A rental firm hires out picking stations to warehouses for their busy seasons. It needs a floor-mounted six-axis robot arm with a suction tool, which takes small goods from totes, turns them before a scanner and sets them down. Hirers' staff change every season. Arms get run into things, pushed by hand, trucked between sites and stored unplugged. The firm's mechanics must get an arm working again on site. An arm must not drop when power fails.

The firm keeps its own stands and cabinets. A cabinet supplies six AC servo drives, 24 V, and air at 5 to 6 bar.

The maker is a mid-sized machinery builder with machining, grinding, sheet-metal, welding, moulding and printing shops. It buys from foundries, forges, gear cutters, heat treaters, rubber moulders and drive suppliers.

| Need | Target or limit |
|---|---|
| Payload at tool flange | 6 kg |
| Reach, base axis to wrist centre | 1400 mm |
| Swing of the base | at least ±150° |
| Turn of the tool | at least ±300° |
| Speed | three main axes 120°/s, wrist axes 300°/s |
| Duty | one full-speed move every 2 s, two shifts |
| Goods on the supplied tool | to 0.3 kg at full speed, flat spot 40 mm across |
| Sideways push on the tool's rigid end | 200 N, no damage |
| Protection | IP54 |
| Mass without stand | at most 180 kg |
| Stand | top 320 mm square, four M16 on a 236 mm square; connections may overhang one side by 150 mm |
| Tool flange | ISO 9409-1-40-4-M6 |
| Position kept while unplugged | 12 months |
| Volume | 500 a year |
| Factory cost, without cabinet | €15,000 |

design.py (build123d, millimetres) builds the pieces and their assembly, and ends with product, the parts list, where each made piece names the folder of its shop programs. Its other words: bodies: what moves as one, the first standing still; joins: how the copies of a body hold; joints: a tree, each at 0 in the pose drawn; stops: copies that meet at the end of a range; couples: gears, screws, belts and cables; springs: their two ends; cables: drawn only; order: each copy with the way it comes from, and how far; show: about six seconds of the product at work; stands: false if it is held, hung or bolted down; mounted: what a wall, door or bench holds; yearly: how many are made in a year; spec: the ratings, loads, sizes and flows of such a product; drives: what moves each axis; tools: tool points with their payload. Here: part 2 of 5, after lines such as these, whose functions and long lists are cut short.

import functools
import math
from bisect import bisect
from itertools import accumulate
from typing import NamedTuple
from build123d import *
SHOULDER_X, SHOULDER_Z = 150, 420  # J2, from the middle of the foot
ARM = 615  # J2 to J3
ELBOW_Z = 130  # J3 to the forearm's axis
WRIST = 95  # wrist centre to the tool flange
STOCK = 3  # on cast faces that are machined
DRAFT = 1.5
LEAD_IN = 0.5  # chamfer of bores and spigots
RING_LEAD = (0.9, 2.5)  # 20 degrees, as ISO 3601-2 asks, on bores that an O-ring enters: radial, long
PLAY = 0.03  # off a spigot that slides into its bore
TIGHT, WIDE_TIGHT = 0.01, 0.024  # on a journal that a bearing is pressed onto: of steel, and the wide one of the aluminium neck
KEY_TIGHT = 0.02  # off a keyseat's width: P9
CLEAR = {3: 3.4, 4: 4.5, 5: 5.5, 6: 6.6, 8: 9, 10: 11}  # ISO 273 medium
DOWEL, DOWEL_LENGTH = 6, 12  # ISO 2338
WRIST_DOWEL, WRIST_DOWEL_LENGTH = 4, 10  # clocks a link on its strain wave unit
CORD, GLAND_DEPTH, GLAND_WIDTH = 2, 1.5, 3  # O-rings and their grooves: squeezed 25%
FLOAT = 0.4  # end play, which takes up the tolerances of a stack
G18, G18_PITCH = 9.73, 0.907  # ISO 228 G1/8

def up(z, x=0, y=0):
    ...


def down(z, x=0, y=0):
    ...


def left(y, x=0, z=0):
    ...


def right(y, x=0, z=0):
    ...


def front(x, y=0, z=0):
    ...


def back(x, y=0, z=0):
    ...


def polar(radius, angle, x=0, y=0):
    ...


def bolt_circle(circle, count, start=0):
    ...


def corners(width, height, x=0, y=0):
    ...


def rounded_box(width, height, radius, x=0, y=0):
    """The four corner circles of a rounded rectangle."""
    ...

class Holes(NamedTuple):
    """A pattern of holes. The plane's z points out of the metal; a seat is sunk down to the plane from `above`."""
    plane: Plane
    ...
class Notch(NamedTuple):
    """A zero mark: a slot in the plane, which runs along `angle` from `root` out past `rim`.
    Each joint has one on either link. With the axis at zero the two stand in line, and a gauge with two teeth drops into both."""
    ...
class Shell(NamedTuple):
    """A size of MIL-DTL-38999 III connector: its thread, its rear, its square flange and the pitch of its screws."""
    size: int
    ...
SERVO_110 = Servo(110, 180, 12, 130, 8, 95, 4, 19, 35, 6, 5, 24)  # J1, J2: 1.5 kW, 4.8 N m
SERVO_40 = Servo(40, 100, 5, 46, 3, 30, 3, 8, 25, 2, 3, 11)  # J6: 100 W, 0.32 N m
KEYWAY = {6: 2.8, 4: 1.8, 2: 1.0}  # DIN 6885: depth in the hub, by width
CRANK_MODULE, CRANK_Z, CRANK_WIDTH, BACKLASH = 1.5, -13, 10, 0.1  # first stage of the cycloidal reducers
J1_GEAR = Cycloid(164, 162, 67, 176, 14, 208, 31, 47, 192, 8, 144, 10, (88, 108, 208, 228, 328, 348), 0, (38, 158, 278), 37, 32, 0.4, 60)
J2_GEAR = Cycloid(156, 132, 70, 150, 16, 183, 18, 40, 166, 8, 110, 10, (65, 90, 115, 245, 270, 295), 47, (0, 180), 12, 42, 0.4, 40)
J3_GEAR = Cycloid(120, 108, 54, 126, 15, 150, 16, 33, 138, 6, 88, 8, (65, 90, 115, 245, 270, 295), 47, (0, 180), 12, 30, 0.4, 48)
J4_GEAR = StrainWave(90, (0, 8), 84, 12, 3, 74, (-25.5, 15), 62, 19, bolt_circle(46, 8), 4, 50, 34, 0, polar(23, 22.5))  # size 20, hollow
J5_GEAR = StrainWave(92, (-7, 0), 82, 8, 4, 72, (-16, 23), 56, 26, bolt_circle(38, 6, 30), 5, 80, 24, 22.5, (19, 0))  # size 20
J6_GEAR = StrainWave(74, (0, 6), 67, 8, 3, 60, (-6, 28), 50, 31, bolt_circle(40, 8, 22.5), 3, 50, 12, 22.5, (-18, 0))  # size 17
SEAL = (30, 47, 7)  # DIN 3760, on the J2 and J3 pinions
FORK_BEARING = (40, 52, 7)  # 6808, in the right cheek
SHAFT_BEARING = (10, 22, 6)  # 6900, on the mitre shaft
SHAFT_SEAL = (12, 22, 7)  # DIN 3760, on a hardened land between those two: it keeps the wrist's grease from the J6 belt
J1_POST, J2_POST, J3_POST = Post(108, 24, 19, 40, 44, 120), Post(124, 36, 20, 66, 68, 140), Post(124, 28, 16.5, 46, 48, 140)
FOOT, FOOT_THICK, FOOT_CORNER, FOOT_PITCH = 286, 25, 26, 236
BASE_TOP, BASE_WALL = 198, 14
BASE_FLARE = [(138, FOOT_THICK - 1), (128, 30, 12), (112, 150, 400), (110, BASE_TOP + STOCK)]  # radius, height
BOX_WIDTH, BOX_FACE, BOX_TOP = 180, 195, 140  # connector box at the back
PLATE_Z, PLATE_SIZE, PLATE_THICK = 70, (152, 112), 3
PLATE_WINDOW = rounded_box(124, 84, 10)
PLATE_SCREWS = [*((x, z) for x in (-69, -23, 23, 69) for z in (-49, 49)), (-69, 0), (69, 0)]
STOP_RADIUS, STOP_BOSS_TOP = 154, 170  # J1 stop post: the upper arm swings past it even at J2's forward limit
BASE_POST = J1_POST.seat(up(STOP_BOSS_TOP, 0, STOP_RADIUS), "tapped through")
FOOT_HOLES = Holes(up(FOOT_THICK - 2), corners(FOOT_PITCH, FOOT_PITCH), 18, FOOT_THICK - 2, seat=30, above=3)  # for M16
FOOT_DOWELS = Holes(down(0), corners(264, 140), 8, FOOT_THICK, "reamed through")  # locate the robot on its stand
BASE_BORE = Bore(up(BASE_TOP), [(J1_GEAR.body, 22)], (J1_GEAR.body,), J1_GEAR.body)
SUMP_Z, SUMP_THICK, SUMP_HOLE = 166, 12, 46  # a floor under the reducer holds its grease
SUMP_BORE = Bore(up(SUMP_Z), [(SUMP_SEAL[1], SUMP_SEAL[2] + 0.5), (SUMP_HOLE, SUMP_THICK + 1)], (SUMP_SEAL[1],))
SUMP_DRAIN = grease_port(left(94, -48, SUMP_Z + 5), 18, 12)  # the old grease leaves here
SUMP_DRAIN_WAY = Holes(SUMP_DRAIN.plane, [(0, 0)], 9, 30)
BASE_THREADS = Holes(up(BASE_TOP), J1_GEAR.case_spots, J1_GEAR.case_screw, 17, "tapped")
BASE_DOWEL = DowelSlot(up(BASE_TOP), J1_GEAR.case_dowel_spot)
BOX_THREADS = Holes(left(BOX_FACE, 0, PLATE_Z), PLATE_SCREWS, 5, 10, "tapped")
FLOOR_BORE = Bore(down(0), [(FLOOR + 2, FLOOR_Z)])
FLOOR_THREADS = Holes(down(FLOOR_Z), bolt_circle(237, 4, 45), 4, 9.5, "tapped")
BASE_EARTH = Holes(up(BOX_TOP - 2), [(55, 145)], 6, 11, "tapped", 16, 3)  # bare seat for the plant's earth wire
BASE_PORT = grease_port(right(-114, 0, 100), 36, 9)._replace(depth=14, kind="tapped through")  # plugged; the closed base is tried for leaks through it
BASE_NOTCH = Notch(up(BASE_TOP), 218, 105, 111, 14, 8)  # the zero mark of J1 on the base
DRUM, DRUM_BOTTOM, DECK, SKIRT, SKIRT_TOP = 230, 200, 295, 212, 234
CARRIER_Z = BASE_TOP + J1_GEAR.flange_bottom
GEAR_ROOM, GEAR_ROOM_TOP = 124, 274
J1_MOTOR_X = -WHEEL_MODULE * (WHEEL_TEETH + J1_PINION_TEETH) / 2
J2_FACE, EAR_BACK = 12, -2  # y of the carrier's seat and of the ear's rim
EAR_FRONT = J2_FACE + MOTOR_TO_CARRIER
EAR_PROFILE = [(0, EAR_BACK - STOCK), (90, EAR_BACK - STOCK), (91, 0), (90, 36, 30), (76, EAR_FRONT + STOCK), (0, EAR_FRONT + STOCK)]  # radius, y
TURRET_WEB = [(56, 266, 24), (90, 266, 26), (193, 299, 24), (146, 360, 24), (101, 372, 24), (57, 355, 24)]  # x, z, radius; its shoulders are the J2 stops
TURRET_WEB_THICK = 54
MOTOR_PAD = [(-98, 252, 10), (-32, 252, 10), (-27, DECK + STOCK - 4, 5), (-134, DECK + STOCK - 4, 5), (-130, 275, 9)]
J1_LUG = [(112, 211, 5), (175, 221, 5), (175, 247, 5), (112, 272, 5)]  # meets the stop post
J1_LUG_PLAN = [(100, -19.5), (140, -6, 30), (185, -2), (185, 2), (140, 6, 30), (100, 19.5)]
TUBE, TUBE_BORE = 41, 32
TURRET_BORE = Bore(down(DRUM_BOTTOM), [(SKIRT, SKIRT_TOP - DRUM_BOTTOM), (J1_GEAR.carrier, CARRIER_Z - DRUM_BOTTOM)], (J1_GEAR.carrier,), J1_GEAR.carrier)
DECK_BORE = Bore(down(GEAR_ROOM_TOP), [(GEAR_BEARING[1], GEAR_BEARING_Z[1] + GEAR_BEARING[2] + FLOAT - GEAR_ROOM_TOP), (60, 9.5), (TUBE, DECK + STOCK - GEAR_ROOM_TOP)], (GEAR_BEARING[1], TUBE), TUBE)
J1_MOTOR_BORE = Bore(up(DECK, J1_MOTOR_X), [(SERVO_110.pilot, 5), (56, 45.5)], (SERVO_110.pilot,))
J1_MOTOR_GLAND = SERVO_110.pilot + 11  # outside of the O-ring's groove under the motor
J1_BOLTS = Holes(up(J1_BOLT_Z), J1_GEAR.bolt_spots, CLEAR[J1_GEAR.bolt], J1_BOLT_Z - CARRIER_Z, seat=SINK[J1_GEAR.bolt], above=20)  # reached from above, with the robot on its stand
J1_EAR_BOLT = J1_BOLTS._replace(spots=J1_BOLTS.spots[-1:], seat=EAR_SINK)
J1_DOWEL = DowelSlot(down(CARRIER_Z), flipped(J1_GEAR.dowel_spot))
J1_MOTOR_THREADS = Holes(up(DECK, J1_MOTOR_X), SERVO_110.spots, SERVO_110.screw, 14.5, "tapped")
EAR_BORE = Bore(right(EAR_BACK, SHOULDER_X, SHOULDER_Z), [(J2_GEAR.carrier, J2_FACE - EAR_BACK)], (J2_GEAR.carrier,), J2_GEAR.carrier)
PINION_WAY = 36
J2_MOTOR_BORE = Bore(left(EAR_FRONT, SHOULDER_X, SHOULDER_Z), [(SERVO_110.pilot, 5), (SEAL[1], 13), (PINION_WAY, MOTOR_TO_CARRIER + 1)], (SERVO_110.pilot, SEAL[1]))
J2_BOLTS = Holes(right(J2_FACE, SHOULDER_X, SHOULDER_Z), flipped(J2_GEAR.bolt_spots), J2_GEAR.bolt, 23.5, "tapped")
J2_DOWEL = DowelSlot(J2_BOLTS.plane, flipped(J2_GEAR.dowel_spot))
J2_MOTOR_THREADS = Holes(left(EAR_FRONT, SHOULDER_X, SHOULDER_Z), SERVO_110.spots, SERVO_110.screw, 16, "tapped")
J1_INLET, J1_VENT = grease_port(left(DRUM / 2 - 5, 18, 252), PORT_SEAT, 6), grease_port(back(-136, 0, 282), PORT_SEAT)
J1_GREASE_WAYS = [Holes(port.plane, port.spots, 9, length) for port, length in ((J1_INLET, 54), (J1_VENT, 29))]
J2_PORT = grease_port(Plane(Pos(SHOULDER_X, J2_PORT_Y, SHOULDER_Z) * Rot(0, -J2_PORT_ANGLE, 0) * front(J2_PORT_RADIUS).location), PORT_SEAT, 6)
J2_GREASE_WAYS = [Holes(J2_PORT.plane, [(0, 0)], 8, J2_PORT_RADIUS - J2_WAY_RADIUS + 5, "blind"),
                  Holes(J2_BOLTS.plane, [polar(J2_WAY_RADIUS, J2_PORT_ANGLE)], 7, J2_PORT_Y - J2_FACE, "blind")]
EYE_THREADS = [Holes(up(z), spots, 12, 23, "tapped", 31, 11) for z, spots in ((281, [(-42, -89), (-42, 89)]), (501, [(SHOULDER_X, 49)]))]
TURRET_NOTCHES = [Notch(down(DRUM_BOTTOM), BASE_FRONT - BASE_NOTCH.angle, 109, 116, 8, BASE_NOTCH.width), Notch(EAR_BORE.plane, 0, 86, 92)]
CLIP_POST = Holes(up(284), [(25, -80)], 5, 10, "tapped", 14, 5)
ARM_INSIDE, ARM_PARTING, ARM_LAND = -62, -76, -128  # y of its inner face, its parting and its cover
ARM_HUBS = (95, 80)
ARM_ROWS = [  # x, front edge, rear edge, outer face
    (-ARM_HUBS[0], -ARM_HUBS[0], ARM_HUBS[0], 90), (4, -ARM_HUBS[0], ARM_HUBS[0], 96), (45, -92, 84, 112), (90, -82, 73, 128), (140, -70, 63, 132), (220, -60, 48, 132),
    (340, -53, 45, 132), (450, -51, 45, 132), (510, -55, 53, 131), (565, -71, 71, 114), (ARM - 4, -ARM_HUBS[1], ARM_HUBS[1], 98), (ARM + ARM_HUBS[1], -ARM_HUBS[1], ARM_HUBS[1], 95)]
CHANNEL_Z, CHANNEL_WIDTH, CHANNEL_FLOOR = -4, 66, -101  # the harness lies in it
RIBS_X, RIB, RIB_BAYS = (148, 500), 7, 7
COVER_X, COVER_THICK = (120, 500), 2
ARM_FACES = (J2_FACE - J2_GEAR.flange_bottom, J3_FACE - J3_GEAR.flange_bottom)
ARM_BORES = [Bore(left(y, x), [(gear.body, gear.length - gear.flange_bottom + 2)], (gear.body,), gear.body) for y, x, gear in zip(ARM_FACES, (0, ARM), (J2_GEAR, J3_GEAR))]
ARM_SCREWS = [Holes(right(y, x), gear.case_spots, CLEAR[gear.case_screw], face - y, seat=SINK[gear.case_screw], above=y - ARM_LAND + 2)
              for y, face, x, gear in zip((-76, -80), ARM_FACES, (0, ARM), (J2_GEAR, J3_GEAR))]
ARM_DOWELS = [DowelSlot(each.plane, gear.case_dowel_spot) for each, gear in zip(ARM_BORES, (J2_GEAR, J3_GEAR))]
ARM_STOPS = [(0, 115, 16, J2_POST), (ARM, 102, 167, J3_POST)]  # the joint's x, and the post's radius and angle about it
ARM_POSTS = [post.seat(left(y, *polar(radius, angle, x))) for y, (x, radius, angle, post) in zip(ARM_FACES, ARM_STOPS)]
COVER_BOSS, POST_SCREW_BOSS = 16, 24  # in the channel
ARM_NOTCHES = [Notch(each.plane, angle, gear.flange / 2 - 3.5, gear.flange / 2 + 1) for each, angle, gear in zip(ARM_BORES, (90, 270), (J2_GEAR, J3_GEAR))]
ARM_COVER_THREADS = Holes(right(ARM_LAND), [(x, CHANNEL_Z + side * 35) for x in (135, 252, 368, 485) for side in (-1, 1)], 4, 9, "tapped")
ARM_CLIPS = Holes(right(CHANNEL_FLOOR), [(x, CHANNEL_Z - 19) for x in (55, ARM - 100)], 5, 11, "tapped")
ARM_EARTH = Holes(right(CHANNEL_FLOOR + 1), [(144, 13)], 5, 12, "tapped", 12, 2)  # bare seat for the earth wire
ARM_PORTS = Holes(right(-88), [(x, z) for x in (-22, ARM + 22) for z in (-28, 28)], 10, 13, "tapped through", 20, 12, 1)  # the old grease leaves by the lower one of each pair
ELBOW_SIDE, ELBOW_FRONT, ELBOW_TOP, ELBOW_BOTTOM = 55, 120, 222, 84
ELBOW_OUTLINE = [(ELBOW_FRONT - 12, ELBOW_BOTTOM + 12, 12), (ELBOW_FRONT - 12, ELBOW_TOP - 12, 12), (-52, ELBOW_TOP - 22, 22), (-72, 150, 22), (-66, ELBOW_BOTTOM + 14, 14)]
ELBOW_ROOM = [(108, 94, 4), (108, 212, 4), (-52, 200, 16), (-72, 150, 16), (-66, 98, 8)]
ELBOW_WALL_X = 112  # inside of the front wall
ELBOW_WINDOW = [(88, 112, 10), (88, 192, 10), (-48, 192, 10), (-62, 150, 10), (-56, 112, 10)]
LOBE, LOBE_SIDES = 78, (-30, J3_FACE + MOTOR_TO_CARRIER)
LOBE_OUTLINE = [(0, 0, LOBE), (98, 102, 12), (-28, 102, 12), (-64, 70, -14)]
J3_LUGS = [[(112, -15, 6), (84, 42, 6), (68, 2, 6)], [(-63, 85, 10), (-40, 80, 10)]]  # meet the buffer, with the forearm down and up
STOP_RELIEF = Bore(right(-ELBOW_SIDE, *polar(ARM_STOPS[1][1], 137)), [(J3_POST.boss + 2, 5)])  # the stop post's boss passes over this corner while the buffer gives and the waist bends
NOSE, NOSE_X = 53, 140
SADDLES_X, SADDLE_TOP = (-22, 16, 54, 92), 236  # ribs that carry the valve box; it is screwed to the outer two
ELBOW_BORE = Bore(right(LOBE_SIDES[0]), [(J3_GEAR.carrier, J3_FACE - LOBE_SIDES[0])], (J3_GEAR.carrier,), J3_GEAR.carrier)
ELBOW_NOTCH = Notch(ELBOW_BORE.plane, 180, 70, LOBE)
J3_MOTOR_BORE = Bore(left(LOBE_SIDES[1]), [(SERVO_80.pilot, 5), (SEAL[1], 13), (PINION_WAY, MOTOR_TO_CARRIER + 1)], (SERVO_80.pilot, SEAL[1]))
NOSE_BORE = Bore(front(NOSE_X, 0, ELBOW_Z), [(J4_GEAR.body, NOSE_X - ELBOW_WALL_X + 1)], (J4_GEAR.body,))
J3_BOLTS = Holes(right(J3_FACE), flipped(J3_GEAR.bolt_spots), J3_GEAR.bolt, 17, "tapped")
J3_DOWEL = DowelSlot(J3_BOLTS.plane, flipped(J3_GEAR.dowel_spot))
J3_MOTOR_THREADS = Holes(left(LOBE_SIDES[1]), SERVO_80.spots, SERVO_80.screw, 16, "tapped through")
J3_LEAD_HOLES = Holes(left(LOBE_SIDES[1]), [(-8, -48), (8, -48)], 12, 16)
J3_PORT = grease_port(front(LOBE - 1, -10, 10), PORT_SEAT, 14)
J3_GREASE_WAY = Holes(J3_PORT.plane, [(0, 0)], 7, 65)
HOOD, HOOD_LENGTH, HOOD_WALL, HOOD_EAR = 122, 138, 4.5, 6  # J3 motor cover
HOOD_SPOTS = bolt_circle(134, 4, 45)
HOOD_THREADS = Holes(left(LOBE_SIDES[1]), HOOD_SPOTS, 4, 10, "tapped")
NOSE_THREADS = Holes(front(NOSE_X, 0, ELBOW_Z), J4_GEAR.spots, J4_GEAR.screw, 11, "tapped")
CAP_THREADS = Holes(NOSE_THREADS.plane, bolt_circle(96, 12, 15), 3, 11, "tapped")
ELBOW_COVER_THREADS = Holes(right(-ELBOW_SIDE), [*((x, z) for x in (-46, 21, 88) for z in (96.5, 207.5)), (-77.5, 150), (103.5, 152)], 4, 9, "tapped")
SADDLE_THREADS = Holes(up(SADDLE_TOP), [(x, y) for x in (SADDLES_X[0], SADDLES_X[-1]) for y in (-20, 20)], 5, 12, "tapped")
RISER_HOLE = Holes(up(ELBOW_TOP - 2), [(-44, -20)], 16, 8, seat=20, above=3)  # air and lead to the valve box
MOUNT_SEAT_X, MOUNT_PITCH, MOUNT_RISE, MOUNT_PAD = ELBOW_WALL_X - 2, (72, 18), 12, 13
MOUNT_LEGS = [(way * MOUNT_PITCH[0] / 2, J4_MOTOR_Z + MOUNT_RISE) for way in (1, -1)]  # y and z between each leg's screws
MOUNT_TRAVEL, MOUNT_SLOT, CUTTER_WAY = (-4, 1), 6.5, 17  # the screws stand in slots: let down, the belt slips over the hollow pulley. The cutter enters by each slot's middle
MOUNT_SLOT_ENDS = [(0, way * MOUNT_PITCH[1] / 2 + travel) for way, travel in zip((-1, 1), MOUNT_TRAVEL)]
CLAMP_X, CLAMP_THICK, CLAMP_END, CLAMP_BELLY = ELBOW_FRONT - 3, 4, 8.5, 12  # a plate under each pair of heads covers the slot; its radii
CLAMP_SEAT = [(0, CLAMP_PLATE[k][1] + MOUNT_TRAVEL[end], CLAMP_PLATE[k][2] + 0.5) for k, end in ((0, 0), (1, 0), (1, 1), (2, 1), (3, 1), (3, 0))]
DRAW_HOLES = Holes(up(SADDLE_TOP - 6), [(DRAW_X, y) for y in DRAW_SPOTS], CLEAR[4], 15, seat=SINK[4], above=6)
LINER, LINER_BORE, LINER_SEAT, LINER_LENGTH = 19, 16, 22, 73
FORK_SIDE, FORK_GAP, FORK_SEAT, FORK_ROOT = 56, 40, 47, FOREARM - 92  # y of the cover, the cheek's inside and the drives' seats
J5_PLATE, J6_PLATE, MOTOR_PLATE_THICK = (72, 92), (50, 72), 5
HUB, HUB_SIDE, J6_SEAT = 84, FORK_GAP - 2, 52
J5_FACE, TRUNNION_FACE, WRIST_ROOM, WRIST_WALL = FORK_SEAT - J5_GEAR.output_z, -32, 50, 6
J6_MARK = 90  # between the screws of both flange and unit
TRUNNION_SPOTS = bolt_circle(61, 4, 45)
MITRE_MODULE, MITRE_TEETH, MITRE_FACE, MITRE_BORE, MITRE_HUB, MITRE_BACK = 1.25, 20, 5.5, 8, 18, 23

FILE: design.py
# Trunnion, mitre shaft and bearing cap: z runs to the right from the wrist centre
SHAFT_BEARING_Z, FORK_BEARING_Z, PULLEY_SEAT = (24.5, 42), 45, FORK_SEAT + SERVO_40.shoulder
TRUNNION_CLIP = (23, 1, 1.1)  # DIN 472 for 22: groove, thickness, groove width
FORK_JOURNAL, SHAFT_JOURNAL = (FORK_BEARING[0] + TIGHT) / 2, (SHAFT_BEARING[0] + TIGHT) / 2
TRUNNION_ENDS = (22.5, FORK_BEARING_Z + FORK_BEARING[2])


def trunnion_profile(stock=0):
    (z0, z1), spigot, journal, seat = TRUNNION_ENDS, (WRIST_ROOM - PLAY) / 2, FORK_JOURNAL + stock, SHAFT_BEARING[1] / 2
    return [(10, z0), (spigot, z0, -LEAD_IN), (spigot, -TRUNNION_FACE), (35, -TRUNNION_FACE), (35, 39, -LEAD_IN), (22, 39), (22, FORK_BEARING_Z),
            (journal, FORK_BEARING_Z), (journal, z1, -LEAD_IN - stock), (seat, z1, -LEAD_IN), (seat, SHAFT_BEARING_Z[0]), (10, SHAFT_BEARING_Z[0])]


TRUNNION_GROOVE = (SHAFT_BEARING_Z[1] + SHAFT_BEARING[2], TRUNNION_CLIP[2], TRUNNION_CLIP[0])
TRUNNION_HOLES = Holes(up(39), TRUNNION_SPOTS, CLEAR[4], 7)
SHAFT_ENDS = (10, FORK_SEAT + SERVO_40.shaft_length)
SHAFT_END = (MITRE_BORE - PLAY / 2) / 2
SHAFT_JOURNALS = [(MITRE_BACK, SHAFT_BEARING_Z[0] + SHAFT_BEARING[2]), (SHAFT_BEARING_Z[1], PULLEY_SEAT)]


def mitre_shaft_profile(stock=0):
    journal, land, ((z0, z1), (z2, z3)) = SHAFT_JOURNAL + stock, SHAFT_SEAL[0] / 2 + stock, SHAFT_JOURNALS
    return [(0, SHAFT_ENDS[0]), (SHAFT_END, SHAFT_ENDS[0], -LEAD_IN), (SHAFT_END, z0), (journal, z0, -0.3 - stock), (journal, z1), (land, z1), (land, z2, -0.3 - stock), (journal, z2), (journal, z3, -0.3 - stock),
            (SHAFT_END, z3), (SHAFT_END, SHAFT_ENDS[1], -LEAD_IN), (0, SHAFT_ENDS[1])]


SHAFT_KEY, SHAFT_KEY_Z, SHAFT_KEY_SUNK = (2, 10), 58, 1.2  # DIN 6885 A
SHAFT_KEY_BED = front(MITRE_BORE / 2 - SHAFT_KEY_SUNK, 0, SHAFT_KEY_Z)
SHAFT_THREAD = Holes(up(SHAFT_ENDS[1]), [(0, 0)], SERVO_40.end_screw, 8, "tapped")
BEARING_CAP_PROFILE = [(FORK_BEARING[1] / 2, 44, -LEAD_IN), ((J5_GEAR.body - PLAY) / 2, 44, -LEAD_IN), ((J5_GEAR.body - PLAY) / 2, FORK_SEAT), (J5_GEAR.flange / 2, FORK_SEAT), (J5_GEAR.flange / 2, FORK_SEAT + 7, -LEAD_IN),
                       (24, FORK_SEAT + 7), (24, TRUNNION_ENDS[1] + FLOAT), (FORK_BEARING[1] / 2, TRUNNION_ENDS[1] + FLOAT)]
BEARING_CAP_HOLES = Holes(up(FORK_SEAT + 7), J5_GEAR.spots, CLEAR[J5_GEAR.screw], 7)

# ---------------------------------------------------------------- tool flange, ISO 9409-1-40-4-M6, and suction tool: z from the flange's face
FLANGE, FLANGE_RECESS, FLANGE_PILOT, FLANGE_THICK = 50, 25, 20, WRIST - J6_SEAT - J6_GEAR.output_z
FLANGE_SPOTS, FLANGE_PIN = bolt_circle(40, 4, 45), [(20, 0)]
FLANGE_SPIGOT = FLANGE_PILOT - 2 * PLAY  # the wider play lets it go in together with the dowel
FLANGE_PROFILE = [(0, -FLANGE_THICK - 2), (FLANGE_SPIGOT / 2, -FLANGE_THICK - 2, -LEAD_IN), (FLANGE_SPIGOT / 2, -FLANGE_THICK), (FLANGE / 2, -FLANGE_THICK), (FLANGE / 2, 0, -LEAD_IN),
                  (FLANGE_RECESS / 2, 0, -LEAD_IN), (FLANGE_RECESS / 2, -6.5), (0, -6.5)]
FLANGE_THREADS = Holes(up(0), FLANGE_SPOTS, 6, FLANGE_THICK, "tapped through")
# Eight screws of 3.7 kN, evenly spaced, hold it to the J6 output. Its edge lifts at 200 N m in any direction; a push of 200 N at the cup is 57
FLANGE_SINK, FLANGE_SUNK = 6, 3.5
FLANGE_HOLES = Holes(up(-FLANGE_SUNK), J6_GEAR.output_spots, CLEAR[J6_GEAR.output_screw], FLANGE_THICK - FLANGE_SUNK, seat=FLANGE_SINK, above=FLANGE_SUNK)
FLANGE_DOWEL = Holes(up(0), FLANGE_PIN, DOWEL, 8, "reamed")
FLANGE_OUTPUT_PIN = Holes(up(0), [J6_GEAR.dowel_spot], WRIST_DOWEL, FLANGE_THICK, "reamed through")
FLANGE_NOTCH = Notch(up(0), J6_MARK, 22.5, FLANGE / 2)
ADAPTER, ADAPTER_THICK, ADAPTER_BOSS, ADAPTER_LENGTH = 56, 8, 28, 42
# Rotary union: the hose ends on a swivel collar, which a stay holds still on the wrist while the adapter's journal turns in it. So J6 winds up no hose.
# The collar floats between the adapter's shoulder and the stem nut's washer; its bore and O-rings run in PTFE grease
SWIVEL, SWIVEL_BORE, SWIVEL_PLAY, SWIVEL_SHOULDER, VACUUM_Z = 40, 24, 0.08, 15, 25
SWIVEL_JOURNAL, SWIVEL_ENDS = (SWIVEL_BORE - SWIVEL_PLAY) / 2, (SWIVEL_SHOULDER + FLOAT / 2, ADAPTER_LENGTH - FLOAT / 2)
UNDERCUT, UNDERCUT_Z = SWIVEL_JOURNAL - RING_LEAD[0], (VACUUM_Z - 1.5, VACUUM_Z + 1.5)  # sinks the cross hole, so that the upper O-ring passes it uncut
ADAPTER_UNDERCUT = [(SWIVEL_JOURNAL, UNDERCUT_Z[0] - RING_LEAD[1]), *((UNDERCUT, z) for z in UNDERCUT_Z), (SWIVEL_JOURNAL, UNDERCUT_Z[1] + RING_LEAD[1])]
ADAPTER_PROFILE = [(0, -3), ((FLANGE_RECESS - PLAY) / 2, -3, -LEAD_IN), ((FLANGE_RECESS - PLAY) / 2, 0), (ADAPTER / 2, 0, -LEAD_IN), (ADAPTER / 2, ADAPTER_THICK, -LEAD_IN), (ADAPTER_BOSS / 2, ADAPTER_THICK),
                   (ADAPTER_BOSS / 2, SWIVEL_SHOULDER), (SWIVEL_JOURNAL, SWIVEL_SHOULDER), *ADAPTER_UNDERCUT, (SWIVEL_JOURNAL, ADAPTER_LENGTH - RING_LEAD[1]), (UNDERCUT, ADAPTER_LENGTH), (0, ADAPTER_LENGTH)]
STEM, STEM_BORE, STEM_PITCH, STEM_ENDS, STEM_THREAD = 14, 6, 1, (ADAPTER_LENGTH - 14, 240), 26
STEM_WASHER = (28, 15, 2.5)  # ISO 7089
GUIDE, GUIDE_LENGTH, STROKE, STOP_PIN = 10, 42, 8, 3  # the plunger slides in the stem's end
GUIDE_PLUG, GUIDE_PLUG_Z = 8, 196  # a taper plug, M8x1 and as long, shuts the guide off from the vacuum, so that the plunger needs no seal
ADAPTER_THREAD = Holes(up(ADAPTER_LENGTH), [(0, 0)], STEM, 15.5, "tapped", fine=STEM_PITCH)
ADAPTER_HOLES = Holes(up(ADAPTER_THICK), FLANGE_SPOTS, CLEAR[6], ADAPTER_THICK)
ADAPTER_DOWEL = Holes(down(0), FLANGE_PIN, DOWEL, ADAPTER_THICK, "reamed through")  # P7: the dowel stays in the adapter when the tool is changed
ADAPTER_WAY = Holes(right(-UNDERCUT, 0, VACUUM_Z), [(0, 0)], 2.5, 6)  # into the room over the stem's end
SWIVEL_PROFILE = [(SWIVEL_BORE / 2, SWIVEL_ENDS[0], -LEAD_IN), (SWIVEL / 2, SWIVEL_ENDS[0], -LEAD_IN), (SWIVEL / 2, SWIVEL_ENDS[1], -2), (SWIVEL_BORE / 2, SWIVEL_ENDS[1], -LEAD_IN)]
SWIVEL_RINGS_Z, SWIVEL_GLAND, SWIVEL_GALLERY, SWIVEL_ROOT = (VACUUM_Z - 6, VACUUM_Z + 6), 2.5, 6, 27.3  # a gallery between two O-rings, which are squeezed 15%
SWIVEL_GROOVES = [(VACUUM_Z - SWIVEL_GALLERY / 2, SWIVEL_GALLERY, SWIVEL_ROOT), *((z - SWIVEL_GLAND / 2, SWIVEL_GLAND, SWIVEL_ROOT) for z in SWIVEL_RINGS_Z)]
SWIVEL_PORT_TURN = 35  # from the stay, so that the hose leaves on the right and passes the forearm at both ends of J5
SWIVEL_PORT = Holes(Plane(Rot(0, 0, SWIVEL_PORT_TURN) * back(1.5 - SWIVEL / 2, 0, VACUUM_Z).location), [(0, 0)], 5, 5.5, "tapped through", 12, 2)
SWIVEL_SLOT = Notch(back(-SWIVEL / 2, 0, VACUUM_Z), 90, 0, VACUUM_Z - SWIVEL_SHOULDER, 5, 8)
# The stay's foot lies under the J6 unit's two right-hand screws. Its tongue has play in the collar's slot, and takes nothing but the seals' drag
STAY_SCREWS, STAY_THICK, STAY_BEND, STAY_WIDTH, STAY_FOOT = (3, 4), 2, 2, 18, 35
STAY_X, STAY_Z, STAY_EYE = (-38.5, -16), (J6_SEAT + J6_GEAR.flange_z[1] - WRIST, 19), J6_GEAR.body + 0.6
STAY_HEEL, STAY_TONGUE = STAY_X[0] + STAY_BEND + STAY_THICK, (SWIVEL_SLOT.width - FLOAT, 6)  # where the bends begin; the tongue's width and length
STAY_HOLES = Holes(up(STAY_Z[0] + STAY_THICK), [J6_GEAR.spots[k] for k in STAY_SCREWS], CLEAR[J6_GEAR.screw], STAY_THICK)
STEM_PROFILE = [(STEM_BORE / 2, STEM_ENDS[0]), (STEM / 2, STEM_ENDS[0], -0.8), (STEM / 2, STEM_ENDS[1]), (GUIDE / 2, STEM_ENDS[1], -LEAD_IN), (GUIDE / 2, STEM_ENDS[1] - 2), (STEM_BORE / 2, STEM_ENDS[1] - 2)]
STEM_GUIDE = Holes(up(STEM_ENDS[1]), [(0, 0)], GUIDE, GUIDE_LENGTH, "reamed")
STEM_PLUG_THREAD = Holes(up(STEM_ENDS[1]), [(0, 0)], GUIDE_PLUG, STEM_ENDS[1] - GUIDE_PLUG_Z + GUIDE_PLUG + 2, "tapped", fine=1)
ROD_TOP, HOLDER_Z, HOLDER, STOP_PIN_Z = 208, (256, 272), 20, 218
STEM_PIN_HOLE = Holes(front(STEM / 2, 0, STOP_PIN_Z), [(0, 0)], STOP_PIN, STEM)
STEM_VENT = Holes(front(STEM / 2, 0, ROD_TOP - STROKE - 1.5), [(0, 0)], 2, STEM / 2)  # lets the air behind the plunger out
STEM_PORT = Holes(right(0.6 - STEM / 2, 0, 180), [(0, 0)], 3, 4, "tapped through", 6, 1)
PLUNGER_PROFILE = [(0, ROD_TOP), (GUIDE / 2 - PLAY, ROD_TOP, -LEAD_IN), (GUIDE / 2 - PLAY, HOLDER_Z[0]), (HOLDER / 2, HOLDER_Z[0]), (HOLDER / 2, HOLDER_Z[1], -LEAD_IN), (0, HOLDER_Z[1])]
PLUNGER_SLOT = STOP_PIN + 0.2
CUP_THREAD = Holes(up(HOLDER_Z[1]), [(0, 0)], G18, 8, "tapped", fine=G18_PITCH)
CUP_WAY = Holes(up(HOLDER_Z[1]), [(0, 0)], 5, 14, "blind")
PLUNGER_PORT = Holes(right(0.6 - HOLDER / 2, 0, HOLDER_Z[0] + 3.5), [(0, 0)], 3, 7.5, "tapped through", 6, 1)
SPRING_WIRE, SPRING_OUTSIDE, SPRING_FREE, SPRING_COILS = 1, 13, 23, 4  # 9 to 19 N
SPRING_FITTED = HOLDER_Z[0] - STEM_ENDS[1]
CUP, CUP_FOLD, CUP_LENGTH, CUP_WALL = 30, 27.6, 31, 2  # holds 24 N: goods to 0.4 kg at full speed, and to 0.9 kg at half

# ---------------------------------------------------------------- valve box: z from the tray's underside
VALVE_BOX_X, VALVE_BOX_WIDTH, VALVE_BOX_HEIGHT, SHEET = (-78, 128), 138, 70, 1.5
LID_BEND, TRAY_BEND, TRAY_LIP = 9, 2, 18
LID_SCREWS = [(x, 11) for x in (-50, 100)]
OUTLET_AT = (-20, 14)  # y and z of the vacuum outlet
EJECTOR, EJECTOR_AT, EJECTOR_SPOTS, EJECTOR_INLET = (80, 22, 36), (35, OUTLET_AT[0]), [(-34, 0), (34, 0)], 28  # its screws' heads hang between the ribs
EJECTOR_THREADS = Holes(down(0), EJECTOR_SPOTS, 4, 8, "tapped")
GROMMET, CLINCH_HOLE, STANDOFF_HOLE = 16, 5.4, 4.2
TRAY_SIDE = VALVE_BOX_WIDTH / 2 - SHEET  # outside of the tray's lips
TRAY_WALL = [(-TRAY_SIDE + 0.3, 5), (TRAY_SIDE - 0.3, 5), *((way * (TRAY_SIDE - 0.3), VALVE_BOX_HEIGHT - SHEET - 0.3, LID_BEND) for way in (1, -1))]  # y, z
TRAY_HOLES = [*((x, y, CLEAR[5]) for x, y in SADDLE_THREADS.spots), *((EJECTOR_AT[0] + x, EJECTOR_AT[1] + y, CLEAR[4]) for x, y in EJECTOR_SPOTS), (*RISER_HOLE.spots[0], GROMMET)]

# ---------------------------------------------------------------- sockets, batteries and board
POWER_SHELL, SIGNAL_SHELL = Shell(25, 41.3, 37, 46, 38.1), Shell(19, 31.8, 28, 36.5, 29.4)
SHELLS = (POWER_SHELL, SIGNAL_SHELL)
SOCKET_BACK, SOCKET_CLAMP, SOCKET_NOSE, UNION, UNION_ENDS = 30, 14, 18, 12, (-19, 12)  # the back ends in a saddle clamp, which grips the leads
BASE_SOCKETS, BASE_UNION = [(-38, -20), (38, -20)], (0, -28)  # on the plate, seen from the left
ELBOW_SOCKETS, ELBOW_UNION = [(26, 126), (76, 126)], (-60, 150)
BOARD, BOARD_AT, BOARD_PITCH, BOARD_THICK, BOARD_LIFT = (54, 34), (30, 20), (46, 26), 1.6, 7
BOARD_SPOTS, BOARD_HOLE = corners(*BOARD_PITCH), 3.2
CELL, CELLS_AT = (14.5, 50.5), [(-46, 22), (-12, 22)]  # AA; each is changed from outside, under its own cap
CELL_BUSH, PANEL_PITCH, CELL_NECK, CELL_ENDS = 20, 1.5, 22, (-46, 10)  # the holder's threads for nut and cap, and its ends
EARTH_STUD, EARTH_STUD_LENGTH = 5, 12


def socket_threads(sockets):
    return Holes(up(PLATE_THICK), [spot for at, shell in zip(sockets, SHELLS) for spot in corners(shell.pitch, shell.pitch, *at)], 3, PLATE_THICK, "tapped through")


# ---------------------------------------------------------------- flat pieces: outline, holes as (x, y, diameter), tapped holes
PLATE_OUTLINE = rounded_box(*PLATE_SIZE, 7)
PLATE_FIXINGS = [(x, y, CLEAR[5]) for x, y in PLATE_SCREWS]
PLATE_HOLES = [*PLATE_FIXINGS, *((*at, shell.rear + 0.4) for at, shell in zip(BASE_SOCKETS, SHELLS)), (*BASE_UNION, UNION + 0.4), *((*at, CELL_BUSH + 0.4) for at in CELLS_AT)]
PLATE_STANDOFFS = Holes(up(PLATE_THICK), corners(*BOARD_PITCH, *BOARD_AT), STANDOFF_HOLE, PLATE_THICK)
PLATE_EARTH, ELBOW_EARTH = (Holes(up(PLATE_THICK), [at], EARTH_STUD, PLATE_THICK) for at in ((8, -4), (-42, 120)))  # the paint is masked round each stud
PLATE_DRILLED = [socket_threads(BASE_SOCKETS), PLATE_EARTH, PLATE_STANDOFFS]
ELBOW_FIXINGS = [(x, y, CLEAR[4]) for x, y in ELBOW_COVER_THREADS.spots]
ELBOW_COVER_HOLES = [*ELBOW_FIXINGS, *((*at, shell.rear + 0.4) for at, shell in zip(ELBOW_SOCKETS, SHELLS)), (*ELBOW_UNION, UNION + 0.4)]
ELBOW_DRILLED = [socket_threads(ELBOW_SOCKETS), ELBOW_EARTH]
ARM_COVER = rounded_box(COVER_X[1] - COVER_X[0], CHANNEL_WIDTH + 16, 8, sum(COVER_X) / 2, CHANNEL_Z)
ARM_COVER_HOLES = [(x, y, CLEAR[4]) for x, y in ARM_COVER_THREADS.spots]
BELT_TRAVEL = 4  # length of the slots in the motor plates
END_WASHER, END_WASHER_THICK = 26, 3
HARNESS, LEADS, HOSE, CLIP_LEGS = 22, 11, 6, 1.8  # what the P-clips hold
CLIP_REACH = {HARNESS: 19, LEADS: 14, HOSE: 11.5}  # from the bundle to the screw

# ---------------------------------------------------------------- belt guard and lead clip in the elbow
# A clip on a post grips the wrist's four leads on the J4 axis, so that nothing behind it moves. A guard, through which the liner reaches, shuts off belt and hollow pulley.
LEAD_POST_LENGTH, GUARD_BOSS, GUARD_EYE = 30, 14, LINER + 3
GUARD_X, GUARD_Z, GUARD_HEIGHT = (32, 92), (104, 148), 82
GUARD_Y = LEADS / 2 + 2.3 + LEAD_POST_LENGTH + SHEET  # its foot lies on two bosses of the far wall
GUARD_THREADS = Holes(right(GUARD_Y), [(x, ELBOW_Z - CLIP_REACH[LEADS]) for x in (40, 76)], 5, 10, "tapped", GUARD_BOSS + 4, STOCK + 1)
GUARD_HOLES = [(x, z, CLEAR[GUARD_THREADS.d]) for x, z in GUARD_THREADS.spots]
GUARD_SECTION = [(GUARD_X[0], 0), (GUARD_X[1], 0, TRAY_BEND + SHEET), (GUARD_X[1], GUARD_HEIGHT), (GUARD_X[1] - SHEET, GUARD_HEIGHT), (GUARD_X[1] - SHEET, SHEET, TRAY_BEND), (GUARD_X[0], SHEET)]


def plate_threads(servo):
    return Holes(up(MOTOR_PLATE_THICK), servo.spots, servo.screw, MOTOR_PLATE_THICK, "tapped through")


# ================================================================ modelling helpers
ON_FLOOR = (Align.CENTER, Align.CENTER, Align.MIN)


def broken(points):
    """Corners (x, y, -c) become chamfers of c; the rest stay."""
    out = []
    for k, p in enumerate(points):
        if len(p) > 2 and p[2] < 0:
            for q in (points[k - 1], points[(k + 1) % len(points)]):
                f = -p[2] / math.dist(p[:2], q[:2])
                out.append((p[0] + f * (q[0] - p[0]), p[1] + f * (q[1] - p[1])))
        else:
            out.append(p)
    return out


def outline(points, plane=Plane.XY):
    """A face through corners (x, y), (x, y, radius) or (x, y, -chamfer)."""
    points = broken(points)
    with BuildSketch(mode=Mode.PRIVATE) as sketch:
        Polygon(*[p[:2] for p in points], align=None)
        for x, y, radius in (p for p in points if len(p) > 2):
            fillet(sketch.vertices().sort_by_distance((x, y, 0))[0], radius)
    return plane * sketch.face()


def turn(points, plane=Plane.XY, mode=Mode.ADD):
    """Revolves a half section of (radius, z) about the plane's z."""
    revolve(outline(points, Plane(plane.origin, plane.x_dir, -plane.y_dir)), Axis(plane.origin, plane.z_dir), mode=mode)


def tangents(circles, inset=0):
    """For each circle (x, y, radius; negative where the outline is hollow), anticlockwise: where a taut band meets it, lies on it and leaves it."""
    ways = []
    for (x0, y0, r0), (x1, y1, r1) in zip(circles, circles[1:] + circles[:1]):
        ways.append(math.degrees(math.atan2(y1 - y0, x1 - x0) - math.acos((r0 - r1) / math.hypot(x1 - x0, y1 - y0))))
    arcs = []
    for (x, y, r), a, b in zip(circles, ways[-1:] + ways, ways):
        sweep = (b - a) % 360 if r > 0 else -((a - b) % 360)
        arcs.append([polar(r - inset, a + f * sweep, x, y) for f in (0, 0.5, 1)])
    return arcs


def band(circles, plane=Plane.XY, inset=0):
    """The face that a taut band round the circles encloses."""
    arcs, edges = tangents(circles, inset), []
    for arc, following in zip(arcs, arcs[1:] + arcs[:1]):
        edges += [Edge.make_three_point_arc(*arc), Edge.make_line(arc[2], following[0])]
    return plane * Face(Wire(edges))


def drafted(circles, plane, height, edge=0, draft=DRAFT, inset=0):
    """A boss that rises from the plane (sinks, if the height is negative) with draft and a rounded rim."""
    way = plane.z_dir * math.copysign(1, height)
    face = band(circles, plane, inset)
    solid = Solid.extrude_taper(face if face.normal_at().dot(way) > 0 else -face, way * abs(height), draft) if draft else Solid.extrude(face, way * abs(height))
    return solid.fillet(edge, solid.faces().sort_by(Axis((0, 0, 0), way))[-1].edges()) if edge else solid


def rod(plane, d, z0, z1, mode=Mode.ADD):
    """A cylinder along the plane's z."""
    add(Solid.make_cylinder(d / 2, z1 - z0, plane.offset(z0)), mode=mode)


def face_off(plane, circles, height=2 * STOCK + 1):
    """Takes away the stock that stands over the plane."""
    add(drafted(circles, plane, height, draft=0), mode=Mode.SUBTRACT)


def drill(*patterns):
    for holes in patterns:
        top = [(0, holes.above), ((holes.seat or holes.d) / 2, holes.above)] + [(holes.seat / 2, 0), (holes.d / 2, 0)] * bool(holes.seat)
        pilot = [(holes.drill / 2, -holes.depth), (holes.drill / 2, -holes.drilled)] * (holes.kind in ("tapped", "reamed"))
        tip = (0, -holes.depth) if "through" in holes.kind else (0, -holes.drilled - holes.point)
        tool = Solid.revolve(outline([*top, (holes.d / 2, -holes.depth), *pilot, tip], Plane.XZ), 360, Axis.Z)
        add([place * tool for place in holes.places()], mode=Mode.SUBTRACT)


def bore(*bores):
    for each in bores:
        points, top = [(0, 0)], 0
        for d, depth in each.steps:
            wide, long = RING_LEAD if d == each.sealed else (LEAD_IN, LEAD_IN)
            points += [(d / 2 + wide, -top), (d / 2, -top - long)] if d in each.fits else [(d / 2, -top)]
            points, top = points + [(d / 2, -depth)], depth
        turn([*points, (0, -top)], each.plane, Mode.SUBTRACT)


def notch(*marks):
    """Cuts zero marks and dowel slots."""
    add([drafted([(*end, mark.width / 2) for end in mark.ends], mark.plane.offset(1), -mark.depth - 1, draft=0) for mark in marks], mode=Mode.SUBTRACT)


def groove(start, width, root, outside, plane=Plane.XY):
    turn([(root / 2, start), (outside / 2, start), (outside / 2, start + width), (root / 2, start + width)], plane, Mode.SUBTRACT)


def keyway(shaft, key, length, start=0):
    with BuildSketch(up(start), mode=Mode.PRIVATE) as slot:
        Rectangle(shaft / 2 + KEYWAY[key], key, align=(Align.MIN, Align.CENTER))
    extrude(slot.sketch, length, mode=Mode.SUBTRACT)


def keyseat(key, plane):
    """The bed of a feather key (width, length), whose floor is the plane."""
    with BuildSketch(plane, mode=Mode.PRIVATE) as bed:
        SlotOverall(key[1] - KEY_TIGHT, key[0] - KEY_TIGHT, rotation=90)
    extrude(bed.sketch, key[0], mode=Mode.SUBTRACT)


def tooth_flank(module, teeth, shift=0):
    """An involute flank as (radius, half the tooth's angle in degrees), from root to tip; 20 degrees pressure angle."""
    pressure, pitch = math.radians(20), module * teeth / 2
    base, root, tip = pitch * math.cos(pressure), pitch + module * (shift - 1.25), pitch + module * (shift + 1)
    half = (math.pi / 2 + 2 * shift * math.tan(pressure) - BACKLASH / module) / teeth + math.tan(pressure) - pressure
    start = max(base, root + 0.3 * module)
    flank = [(r, math.degrees(half - math.tan(math.acos(base / r)) + math.acos(base / r))) for r in (start, (start + tip) / 2, tip)]
    return [(root, flank[0][1] + math.degrees(0.2 * module / root)), *flank]


def gear_face(flank, teeth, plane=Plane.XY):
    """A gear's section, with a tooth on +x."""
    edges = []
    for k in range(teeth):
        at = 360 * k / teeth
        rising, falling = ([polar(r, at + way * half) for r, half in flank] for way in (-1, 1))
        edges += [Edge.make_line(*rising[:2]), Edge.make_three_point_arc(*rising[1:]), Edge.make_three_point_arc(rising[3], polar(flank[3][0], at), falling[3]),
                  Edge.make_three_point_arc(*falling[:0:-1]), Edge.make_line(falling[1], falling[0]), Edge.make_line(falling[0], polar(flank[0][0], at + 360 / teeth - flank[0][1]))]
    return plane * Face(Wire(edges))

def hob(module, teeth, z0, z1, shift=0):
    """Cuts the tooth gaps into the blank between two heights."""
    blank = Solid.make_cylinder(module * (teeth / 2 + 2), z1 - z0, up(z0))
    add(blank - Solid.extrude(gear_face(tooth_flank(module, teeth, shift), teeth, up(z0)), (0, 0, z1 - z0)), mode=Mode.SUBTRACT)


def meshed(turned, teeth, other, toward):
    """How far a gear of `other` teeth is turned to mesh with one that is `turned`, lying `toward` it."""
    return toward + 180 + 180 / other - (turned - toward) * teeth / other


def section(x, y0, y1, z0, z1, n, mid, slope):
    """A link's outline across X: y0 to y1 wide at height mid, z0 to z1 high; n is how full it is above and below. Both halves lean in by the draft."""
    y, half, edges = (y0 + y1) / 2, (y1 - y0) / 2, []
    for high, power in zip((z1 - mid, z0 - mid), n):
        lean = min(slope * abs(high), 0.6 * half)
        turns = [k * math.pi / 400 for k in range(401)]
        rise = [abs(math.sin(t)) ** (2 / power) if 0 < k < 400 else 0 for k, t in enumerate(turns)]
        fine = [Vector(x, y + (half - lean * r) * math.copysign(abs(math.cos(t)) ** (2 / power), math.cos(t)), mid + high * r) for t, r in zip(turns, rise)]
        run = [0, *accumulate((b - a).length for a, b in zip(fine, fine[1:]))]
        spots = [(bisect(run, s := run[-1] * k / 24) - 1, s) for k in range(1, 24)]
        points = [fine[0], *(fine[i] + (fine[i + 1] - fine[i]) * ((s - run[i]) / (run[i + 1] - run[i])) for i, s in spots), fine[-1]]
        ways = [(points[1] - points[0]), (points[-1] - points[-2])]
        edges.append(Edge.make_spline(points, ways, parameters=list(range(25)), scale=False))
    return Wire(edges)


def barrel_end(row, depth):
    """Rows that close an end as a barrel about Z, narrowing at its tip for draft."""
    x, y0, y1, z0, z1, mid = row
    return [(x + depth * (1 - math.sqrt(1 - f * f)), y0 * f, y1 * f, *(mid + (z - mid) * (1 - 1.3 * (1 - f) ** 4) for z in (z0, z1)), mid)
            for f in (0.12, 0.2, 0.3, 0.4, 0.5, 0.6, 0.7, 0.8, 0.87, 0.93, 0.97, 0.99, 1)]


def evened(rows, count=48):
    """Rows at even steps, on curves that pass through the given ones and never overshoot them."""
    steps = [math.hypot(b[0] - a[0], max(abs(v - u) for u, v in zip(a[1:5], b[1:5]))) for a, b in zip(rows, rows[1:])]
    rates = [[(v - u) / h for u, v in zip(a, b)] for a, b, h in zip(rows, rows[1:], steps)]
    slopes = [rates[0], *([2 * p * q / (p + q) if p * q > 0 else 0 for p, q in zip(a, b)] for a, b in zip(rates, rates[1:])), rates[-1]]
    out = []
    for i in range(count):
        s, k = i * sum(steps) / (count - 1), 0
        while k < len(steps) - 1 and s > steps[k]:
            s, k = s - steps[k], k + 1
        t, h = s / steps[k], steps[k]
        out.append([(1 + 2 * t) * (1 - t) ** 2 * a + t * (1 - t) ** 2 * h * p + t * t * (3 - 2 * t) * b + t * t * (t - 1) * h * q for a, b, p, q in zip(rows[k], rows[k + 1], slopes[k], slopes[k + 1])])
    return out


def link_body(rows, ends, fullness, plane):
    """A smooth solid along X through rows (x, y0, y1, z0, z1, mid), with a barrel at each end."""
    rows = evened([*barrel_end(rows[0], ends[0]), *rows[1:-1], *barrel_end(rows[-1], -ends[1])[::-1]])
    near = [(rows[max(k - 1, 0)], rows[min(k + 1, len(rows) - 1)]) for k in range(len(rows))]
    steep = [min(math.hypot(1, max(abs(b[1] - a[1]), abs(b[2] - a[2])) / (b[0] - a[0])), 4) for a, b in near]
    return Solid.make_loft([plane * section(*r[:5], fullness, r[5], math.tan(math.radians(DRAFT)) * s) for r, s in zip(rows, steep)])


def blend(builder, radius):
    """Fillets every sharp inside corner that the body has so far."""
    sides = {}
    for face in builder.faces():
        for edge in face.edges():
            sides.setdefault(edge, []).append(face.normal_at(edge @ 0.5))
    sharp = [(edge, *normals) for edge, normals in sides.items() if len(normals) == 2 and normals[0].get_angle(normals[1]) > 12]
    fillet([edge for edge, a, b in sharp if builder.part.is_inside(edge @ 0.5 + (a - b).normalized() * 0.2)], radius)

# ================================================================ castings: skin (with stock), room, and the machined piece
@functools.cache
def base_skin():
    with BuildPart() as skin:
        add(drafted(rounded_box(FOOT, FOOT, FOOT_CORNER), up(-STOCK), FOOT_THICK + STOCK, 4))
        turn([(0, FOOT_THICK - 1), *BASE_FLARE, (0, BASE_TOP + STOCK)])
        add(drafted(rounded_box(BOX_WIDTH, BOX_FACE + 2 * STOCK, 12, 0, BOX_FACE / 2 + STOCK), up(-STOCK), BOX_TOP + STOCK, 7))
        turn([(0, BOX_TOP - 1), (J1_POST.boss / 2 + 2, BOX_TOP - 1), (J1_POST.boss / 2, STOP_BOSS_TOP + STOCK), (0, STOP_BOSS_TOP + STOCK)], up(0, 0, STOP_RADIUS))
        blend(skin, 6)
    return skin.part


@functools.cache
def base_room():
    neck, hole, under = J1_GEAR.body / 2 - STOCK, SUMP_HOLE / 2 - STOCK, SUMP_Z - SUMP_THICK
    with BuildPart() as room:
        turn([(0, -STOCK), (112, -STOCK), (128 - BASE_WALL, 30, 30), (112 - BASE_WALL, under, 10), (hole, under), (hole, SUMP_Z), (neck, SUMP_Z, 3), (neck, BASE_TOP + STOCK), (0, BASE_TOP + STOCK)])
        add(drafted(rounded_box(BOX_WIDTH - 2 * BASE_WALL - 4, 106, 10, 0, 67), right(0), 16 - BOX_FACE, 6, 0))
        add(drafted(PLATE_WINDOW, left(BOX_FACE - 20, 0, PLATE_Z), 20 + 2 * STOCK, draft=0))
    return room.part


def make_base():
    with BuildPart() as base:
        add(base_skin())
        add(base_room(), mode=Mode.SUBTRACT)
        face_off(down(0), rounded_box(2 * FOOT, 2 * FOOT, 5))
        face_off(up(BASE_TOP), rounded_box(FOOT, FOOT, 5))
        face_off(left(BOX_FACE, 0, PLATE_Z), rounded_box(FOOT, FOOT, 5))
        rod(BASE_POST[0].plane, J1_POST.boss + 6, 0, STOCK + 1, Mode.SUBTRACT)
        bore(BASE_BORE, SUMP_BORE, FLOOR_BORE, BASE_POST[0])
        drill(FOOT_HOLES, FOOT_DOWELS, FLOOR_THREADS, BASE_THREADS, BOX_THREADS, BASE_POST[1], BASE_EARTH, BASE_PORT, SUMP_DRAIN, SUMP_DRAIN_WAY)
        notch(BASE_NOTCH, BASE_DOWEL)
    return base.part


@functools.cache
def turret_skin():
    with BuildPart() as skin:
        turn([(0, DRUM_BOTTOM - 6), (DRUM / 2, DRUM_BOTTOM - 2), (DRUM / 2, DECK - 11, 12), (0, DECK - 4)])
        add([drafted(MOTOR_PAD, right(0), way * (SERVO_110.side / 2 + 3), 3) for way in (1, -1)])
        blend(skin, 5)
        turn(EAR_PROFILE, left(0, SHOULDER_X, SHOULDER_Z))
        far_half = skin.part.split(right(0))
        split(bisect_by=left(0))
        add(drafted(TURRET_WEB, right(0), -TURRET_WEB_THICK, 20, 2))
        blend(skin, 10)
        add(far_half)
        with BuildPart(mode=Mode.PRIVATE) as lug:
            add([drafted(J1_LUG, right(0), way * 20) for way in (1, -1)])
            extrude(outline(J1_LUG_PLAN, up(DRUM_BOTTOM)), DECK - DRUM_BOTTOM, dir=(0, 0, 1), mode=Mode.INTERSECT)
        add(lug.part)
        turn([(0, DECK - 10), (27, DECK - 10), (25, DECK + 2), (0, DECK + STOCK + 1)])  # boss round the cable tube
    return skin.part


@functools.cache
def turret_room():
    with BuildPart() as room:
        turn([(0, DRUM_BOTTOM - 6), (SKIRT / 2 - STOCK, DRUM_BOTTOM - 6), (SKIRT / 2 - STOCK, CARRIER_Z, 5), (J1_GEAR.carrier / 2 + 8, CARRIER_Z, 5),
              (J1_GEAR.carrier / 2 + 8, SKIRT_TOP - STOCK, 3), (J1_GEAR.carrier / 2 - STOCK, SKIRT_TOP - STOCK, 3),
              (J1_GEAR.carrier / 2 - STOCK, CARRIER_Z - STOCK, 3), (GEAR_ROOM / 2, CARRIER_Z - STOCK), (GEAR_ROOM / 2, GEAR_ROOM_TOP, 3), (TUBE / 2 - STOCK, GEAR_ROOM_TOP), (TUBE / 2 - STOCK, DECK + 5), (0, DECK + 5)])
    return room.part


@functools.cache
def ear_room():
    seat = J2_GEAR.carrier / 2 - STOCK
    with BuildPart() as room:
        turn([(0, EAR_BACK - STOCK), (seat, EAR_BACK - STOCK), (seat, J2_FACE - STOCK, 3), (0, J2_FACE - STOCK)], left(0, SHOULDER_X, SHOULDER_Z))
    return room.part


DECK_FACE = [(0, 0, 27), *rounded_box(124, 124, 9, J1_MOTOR_X - 2)[1:], rounded_box(124, 124, 9, J1_MOTOR_X - 2)[0]]


def make_turret():
    with BuildPart() as turret:
        add(turret_skin())
        add([turret_room(), ear_room()], mode=Mode.SUBTRACT)
        face_off(down(DRUM_BOTTOM), rounded_box(FOOT, FOOT, 5))
        face_off(up(DECK), DECK_FACE)
        rod(right(EAR_BACK, SHOULDER_X, SHOULDER_Z), 200, 0, STOCK + 1, Mode.SUBTRACT)
        rod(left(EAR_FRONT, SHOULDER_X, SHOULDER_Z), 200, 0, STOCK + 1, Mode.SUBTRACT)
        bore(TURRET_BORE, DECK_BORE, J1_MOTOR_BORE, EAR_BORE, J2_MOTOR_BORE)
        groove(-GLAND_DEPTH, GLAND_DEPTH, J1_MOTOR_GLAND - 2 * GLAND_WIDTH, J1_MOTOR_GLAND, J1_MOTOR_BORE.plane)
        drill(J1_BOLTS, J1_EAR_BOLT, J1_MOTOR_THREADS, J2_BOLTS, J2_MOTOR_THREADS, J1_INLET, J1_VENT, *J1_GREASE_WAYS, J2_PORT, *J2_GREASE_WAYS, *EYE_THREADS, CLIP_POST)
        notch(*TURRET_NOTCHES, J1_DOWEL, J2_DOWEL)
    return turret.part


def rib_bays():
    """The triangular pockets between the upper arm's zigzag ribs, as corner circles."""
    step, half, radius = (RIBS_X[1] - RIBS_X[0]) / (RIB_BAYS + 1), CHANNEL_WIDTH / 2 - 3, 6
    slant = math.atan2(2 * half, step)
    wide = step - (RIB / 2 + radius) / math.sin(slant) - radius / math.tan(slant)
    bays = []
    for k in range(RIB_BAYS):
        x, way = RIBS_X[0] + (k + 1) * step, 1 if k % 2 else -1
        foot = CHANNEL_Z - way * (half - radius)
        bays.append([(x - way * wide, foot, radius), (x + way * wide, foot, radius), (x, foot + way * wide * math.tan(slant), radius)])
    return bays


@functools.cache
def upper_arm_casting():
    rows = [(x, front_edge, rear_edge, -ARM_INSIDE, outer, -ARM_PARTING) for x, front_edge, rear_edge, outer in ARM_ROWS]
    with BuildPart() as arm:
        add(link_body(rows, ARM_HUBS, (7, 6), Plane.XZ))
        for (x, radius, angle, post), face, gear in zip(ARM_STOPS, ARM_FACES, (J2_GEAR, J3_GEAR)):
            rim, top = gear.flange / 2, face + STOCK
            turn([(0, ARM_PARTING + 2), (rim + 2, ARM_PARTING + 2), (rim + 0.5, top), (0, top)], left(0, x))
            boss = [(*polar(radius, -angle), post.boss / 2), (*polar(rim - 20, -angle), post.boss / 2 + 6)]  # round the stop post's socket
            add(drafted(boss, left(ARM_PARTING + 2, x), top - ARM_PARTING - 2))
            turn([(0, ARM_PARTING + 1), (gear.body / 2 - STOCK - 2, ARM_PARTING + 1, 5), (gear.body / 2 - STOCK, top), (0, top)], left(0, x), Mode.SUBTRACT)
        with BuildPart(mode=Mode.PRIVATE) as channel:
            add(drafted(rounded_box(ARM + 60, CHANNEL_WIDTH + 3, 8, ARM / 2, CHANNEL_Z), right(ARM_LAND - 6), ARM_LAND - 6 - CHANNEL_FLOOR, 3, 2))
            add([drafted(bay, right(CHANNEL_FLOOR - 0.5), CHANNEL_FLOOR - ARM_PARTING + 0.5, 3, 2) for bay in rib_bays()])
            for spots, d in ((ARM_COVER_THREADS.spots, COVER_BOSS), ([polar(radius, angle, x) for x, radius, angle, _ in ARM_STOPS], POST_SCREW_BOSS)):
                for x, z in spots:
                    turn([(0, 0), (d / 2, 0), (d / 2 - 2, 70), (0, 70)], right(ARM_PARTING, x, z), Mode.SUBTRACT)
        add(channel.part, mode=Mode.SUBTRACT)
    return arm.part


def make_upper_arm():
    with BuildPart() as arm:
        add(upper_arm_casting())
        face_off(right(ARM_LAND), rounded_box(ARM, 200, 5, ARM / 2))
        for each in ARM_BORES:
            rod(each.plane, 310, 0, STOCK + 1, Mode.SUBTRACT)
        bore(*ARM_BORES, *(socket for socket, _ in ARM_POSTS))
        drill(*ARM_SCREWS, *(threads for _, threads in ARM_POSTS), ARM_COVER_THREADS, ARM_CLIPS, ARM_EARTH, ARM_PORTS)
        notch(*ARM_NOTCHES, *ARM_DOWELS)
    return arm.part


@functools.cache
def elbow_skin():
    with BuildPart() as skin:
        add(drafted(ELBOW_OUTLINE, right(0), -ELBOW_SIDE, 9))
        add(drafted(ELBOW_OUTLINE, right(0), ELBOW_SIDE + STOCK, 7))
        add([drafted(LOBE_OUTLINE, right(0), math.copysign(4, side) - side, 4) for side in LOBE_SIDES])
        blend(skin, 6)
        turn([(0, 100), (NOSE - 16, 100), (NOSE, ELBOW_FRONT - 3, 5), (NOSE - 1, NOSE_X + 2), (0, NOSE_X + 6)], front(0, 0, ELBOW_Z))
        add([drafted(rounded_box(16, 22, 3, x, SADDLE_TOP + STOCK - 11), right(0), way * 42, 1.5) for x in SADDLES_X for way in (1, -1)])
        blend(skin, 3)
        for side in LOBE_SIDES:
            turn([(0, 10), (LOBE - 3, 10), (LOBE - 4, abs(side) + STOCK), (0, abs(side) + STOCK)], left(0) if side > 0 else right(0))
        add([drafted(lug, right(0), -34, 3) for lug in J3_LUGS])
    return skin.part


@functools.cache
def elbow_room():
    wall = ELBOW_SIDE - 6
    with BuildPart() as room:
        add(drafted(ELBOW_ROOM, right(0), -wall, 3, 0))
        add(drafted(ELBOW_ROOM, right(0), wall - 4, 3, 0))
        add(drafted(ELBOW_WINDOW, right(0), ELBOW_SIDE + STOCK, draft=0))
        with BuildPart(mode=Mode.PRIVATE) as lobe:  # hollow round the pinion's boss, open to the room
            add(drafted([(0, 0, LOBE - 17), (72, 96, 12), (-22, 96, 10)], right(8), -26, draft=0))
            rod(left(0), SEAL[1] + 8, 0, 40, Mode.SUBTRACT)
        add(lobe.part)
        rod(front(0, 0, ELBOW_Z), J4_GEAR.body - 2 * STOCK, 100, NOSE_X + 6)
        pad = [(*end, MOUNT_PAD / 2) for end in MOUNT_SLOT_ENDS]
        add([drafted(pad, front(ELBOW_WALL_X, *leg), MOUNT_SEAT_X - STOCK - ELBOW_WALL_X) for leg in MOUNT_LEGS], mode=Mode.SUBTRACT)
        for x, z in GUARD_THREADS.spots:
            turn([(0, -wall), (GUARD_BOSS / 2 + 1, -wall), (GUARD_BOSS / 2, STOCK - GUARD_Y), (0, STOCK - GUARD_Y)], right(0, x, z), Mode.SUBTRACT)
    return room.part


def lobe_way():
    """The pinion's way, as far as it is cored."""
    return Solid.make_cylinder(PINION_WAY / 2 - STOCK, 56, left(LOBE_SIDES[0] - STOCK))


def make_elbow_housing():
    with BuildPart() as elbow:
        add(elbow_skin())
        add(elbow_room(), mode=Mode.SUBTRACT)
        for each in (ELBOW_BORE, J3_MOTOR_BORE):
            rod(each.plane, 2 * LOBE, 0, STOCK + 1, Mode.SUBTRACT)
        face_off(right(-ELBOW_SIDE), rounded_box(300, 300, 5, 0, ELBOW_Z))
        face_off(NOSE_BORE.plane, rounded_box(150, 150, 5))
        face_off(up(SADDLE_TOP), rounded_box(300, 150, 5))
        bore(ELBOW_BORE, J3_MOTOR_BORE, NOSE_BORE, STOP_RELIEF)
        drill(J3_BOLTS, J3_MOTOR_THREADS, J3_LEAD_HOLES, J3_PORT, J3_GREASE_WAY, HOOD_THREADS, NOSE_THREADS, CAP_THREADS, ELBOW_COVER_THREADS, SADDLE_THREADS, DRAW_HOLES, RISER_HOLE)
        drill(GUARD_THREADS)
        for leg in MOUNT_LEGS:
            outside = front(CLAMP_X, *leg)
            face_off(outside, CLAMP_SEAT)
            face_off(outside, [(*end, MOUNT_SLOT / 2) for end in MOUNT_SLOT_ENDS], MOUNT_SEAT_X - CLAMP_X)
            rod(outside, CUTTER_WAY, MOUNT_SEAT_X - CLAMP_X, 0, Mode.SUBTRACT)
            face_off(front(MOUNT_SEAT_X, *leg), [(*end, MOUNT_PAD / 2 + 1) for end in MOUNT_SLOT_ENDS], -STOCK - 1)
        notch(ELBOW_NOTCH, J3_DOWEL)
    return elbow.part


HOOD_OUTLINE = [(*polar((HOOD / 2 - 14) / math.cos(math.pi / 8), 22.5 + 45 * k), 14) for k in range(8)]


@functools.cache
def motor_cover_skin():
    with BuildPart() as skin:
        add(drafted(HOOD_OUTLINE, up(-STOCK), HOOD_LENGTH + STOCK, 7, 1.1))
        for x, y in HOOD_SPOTS:
            turn([(0, -STOCK), (8, -STOCK), (7.5, HOOD_EAR, 1), (0, HOOD_EAR)], up(0, x, y))
    return skin.part


def motor_cover_room():
    return drafted(HOOD_OUTLINE, up(-STOCK), HOOD_LENGTH + STOCK - HOOD_WALL, 3, 1.1, HOOD_WALL)
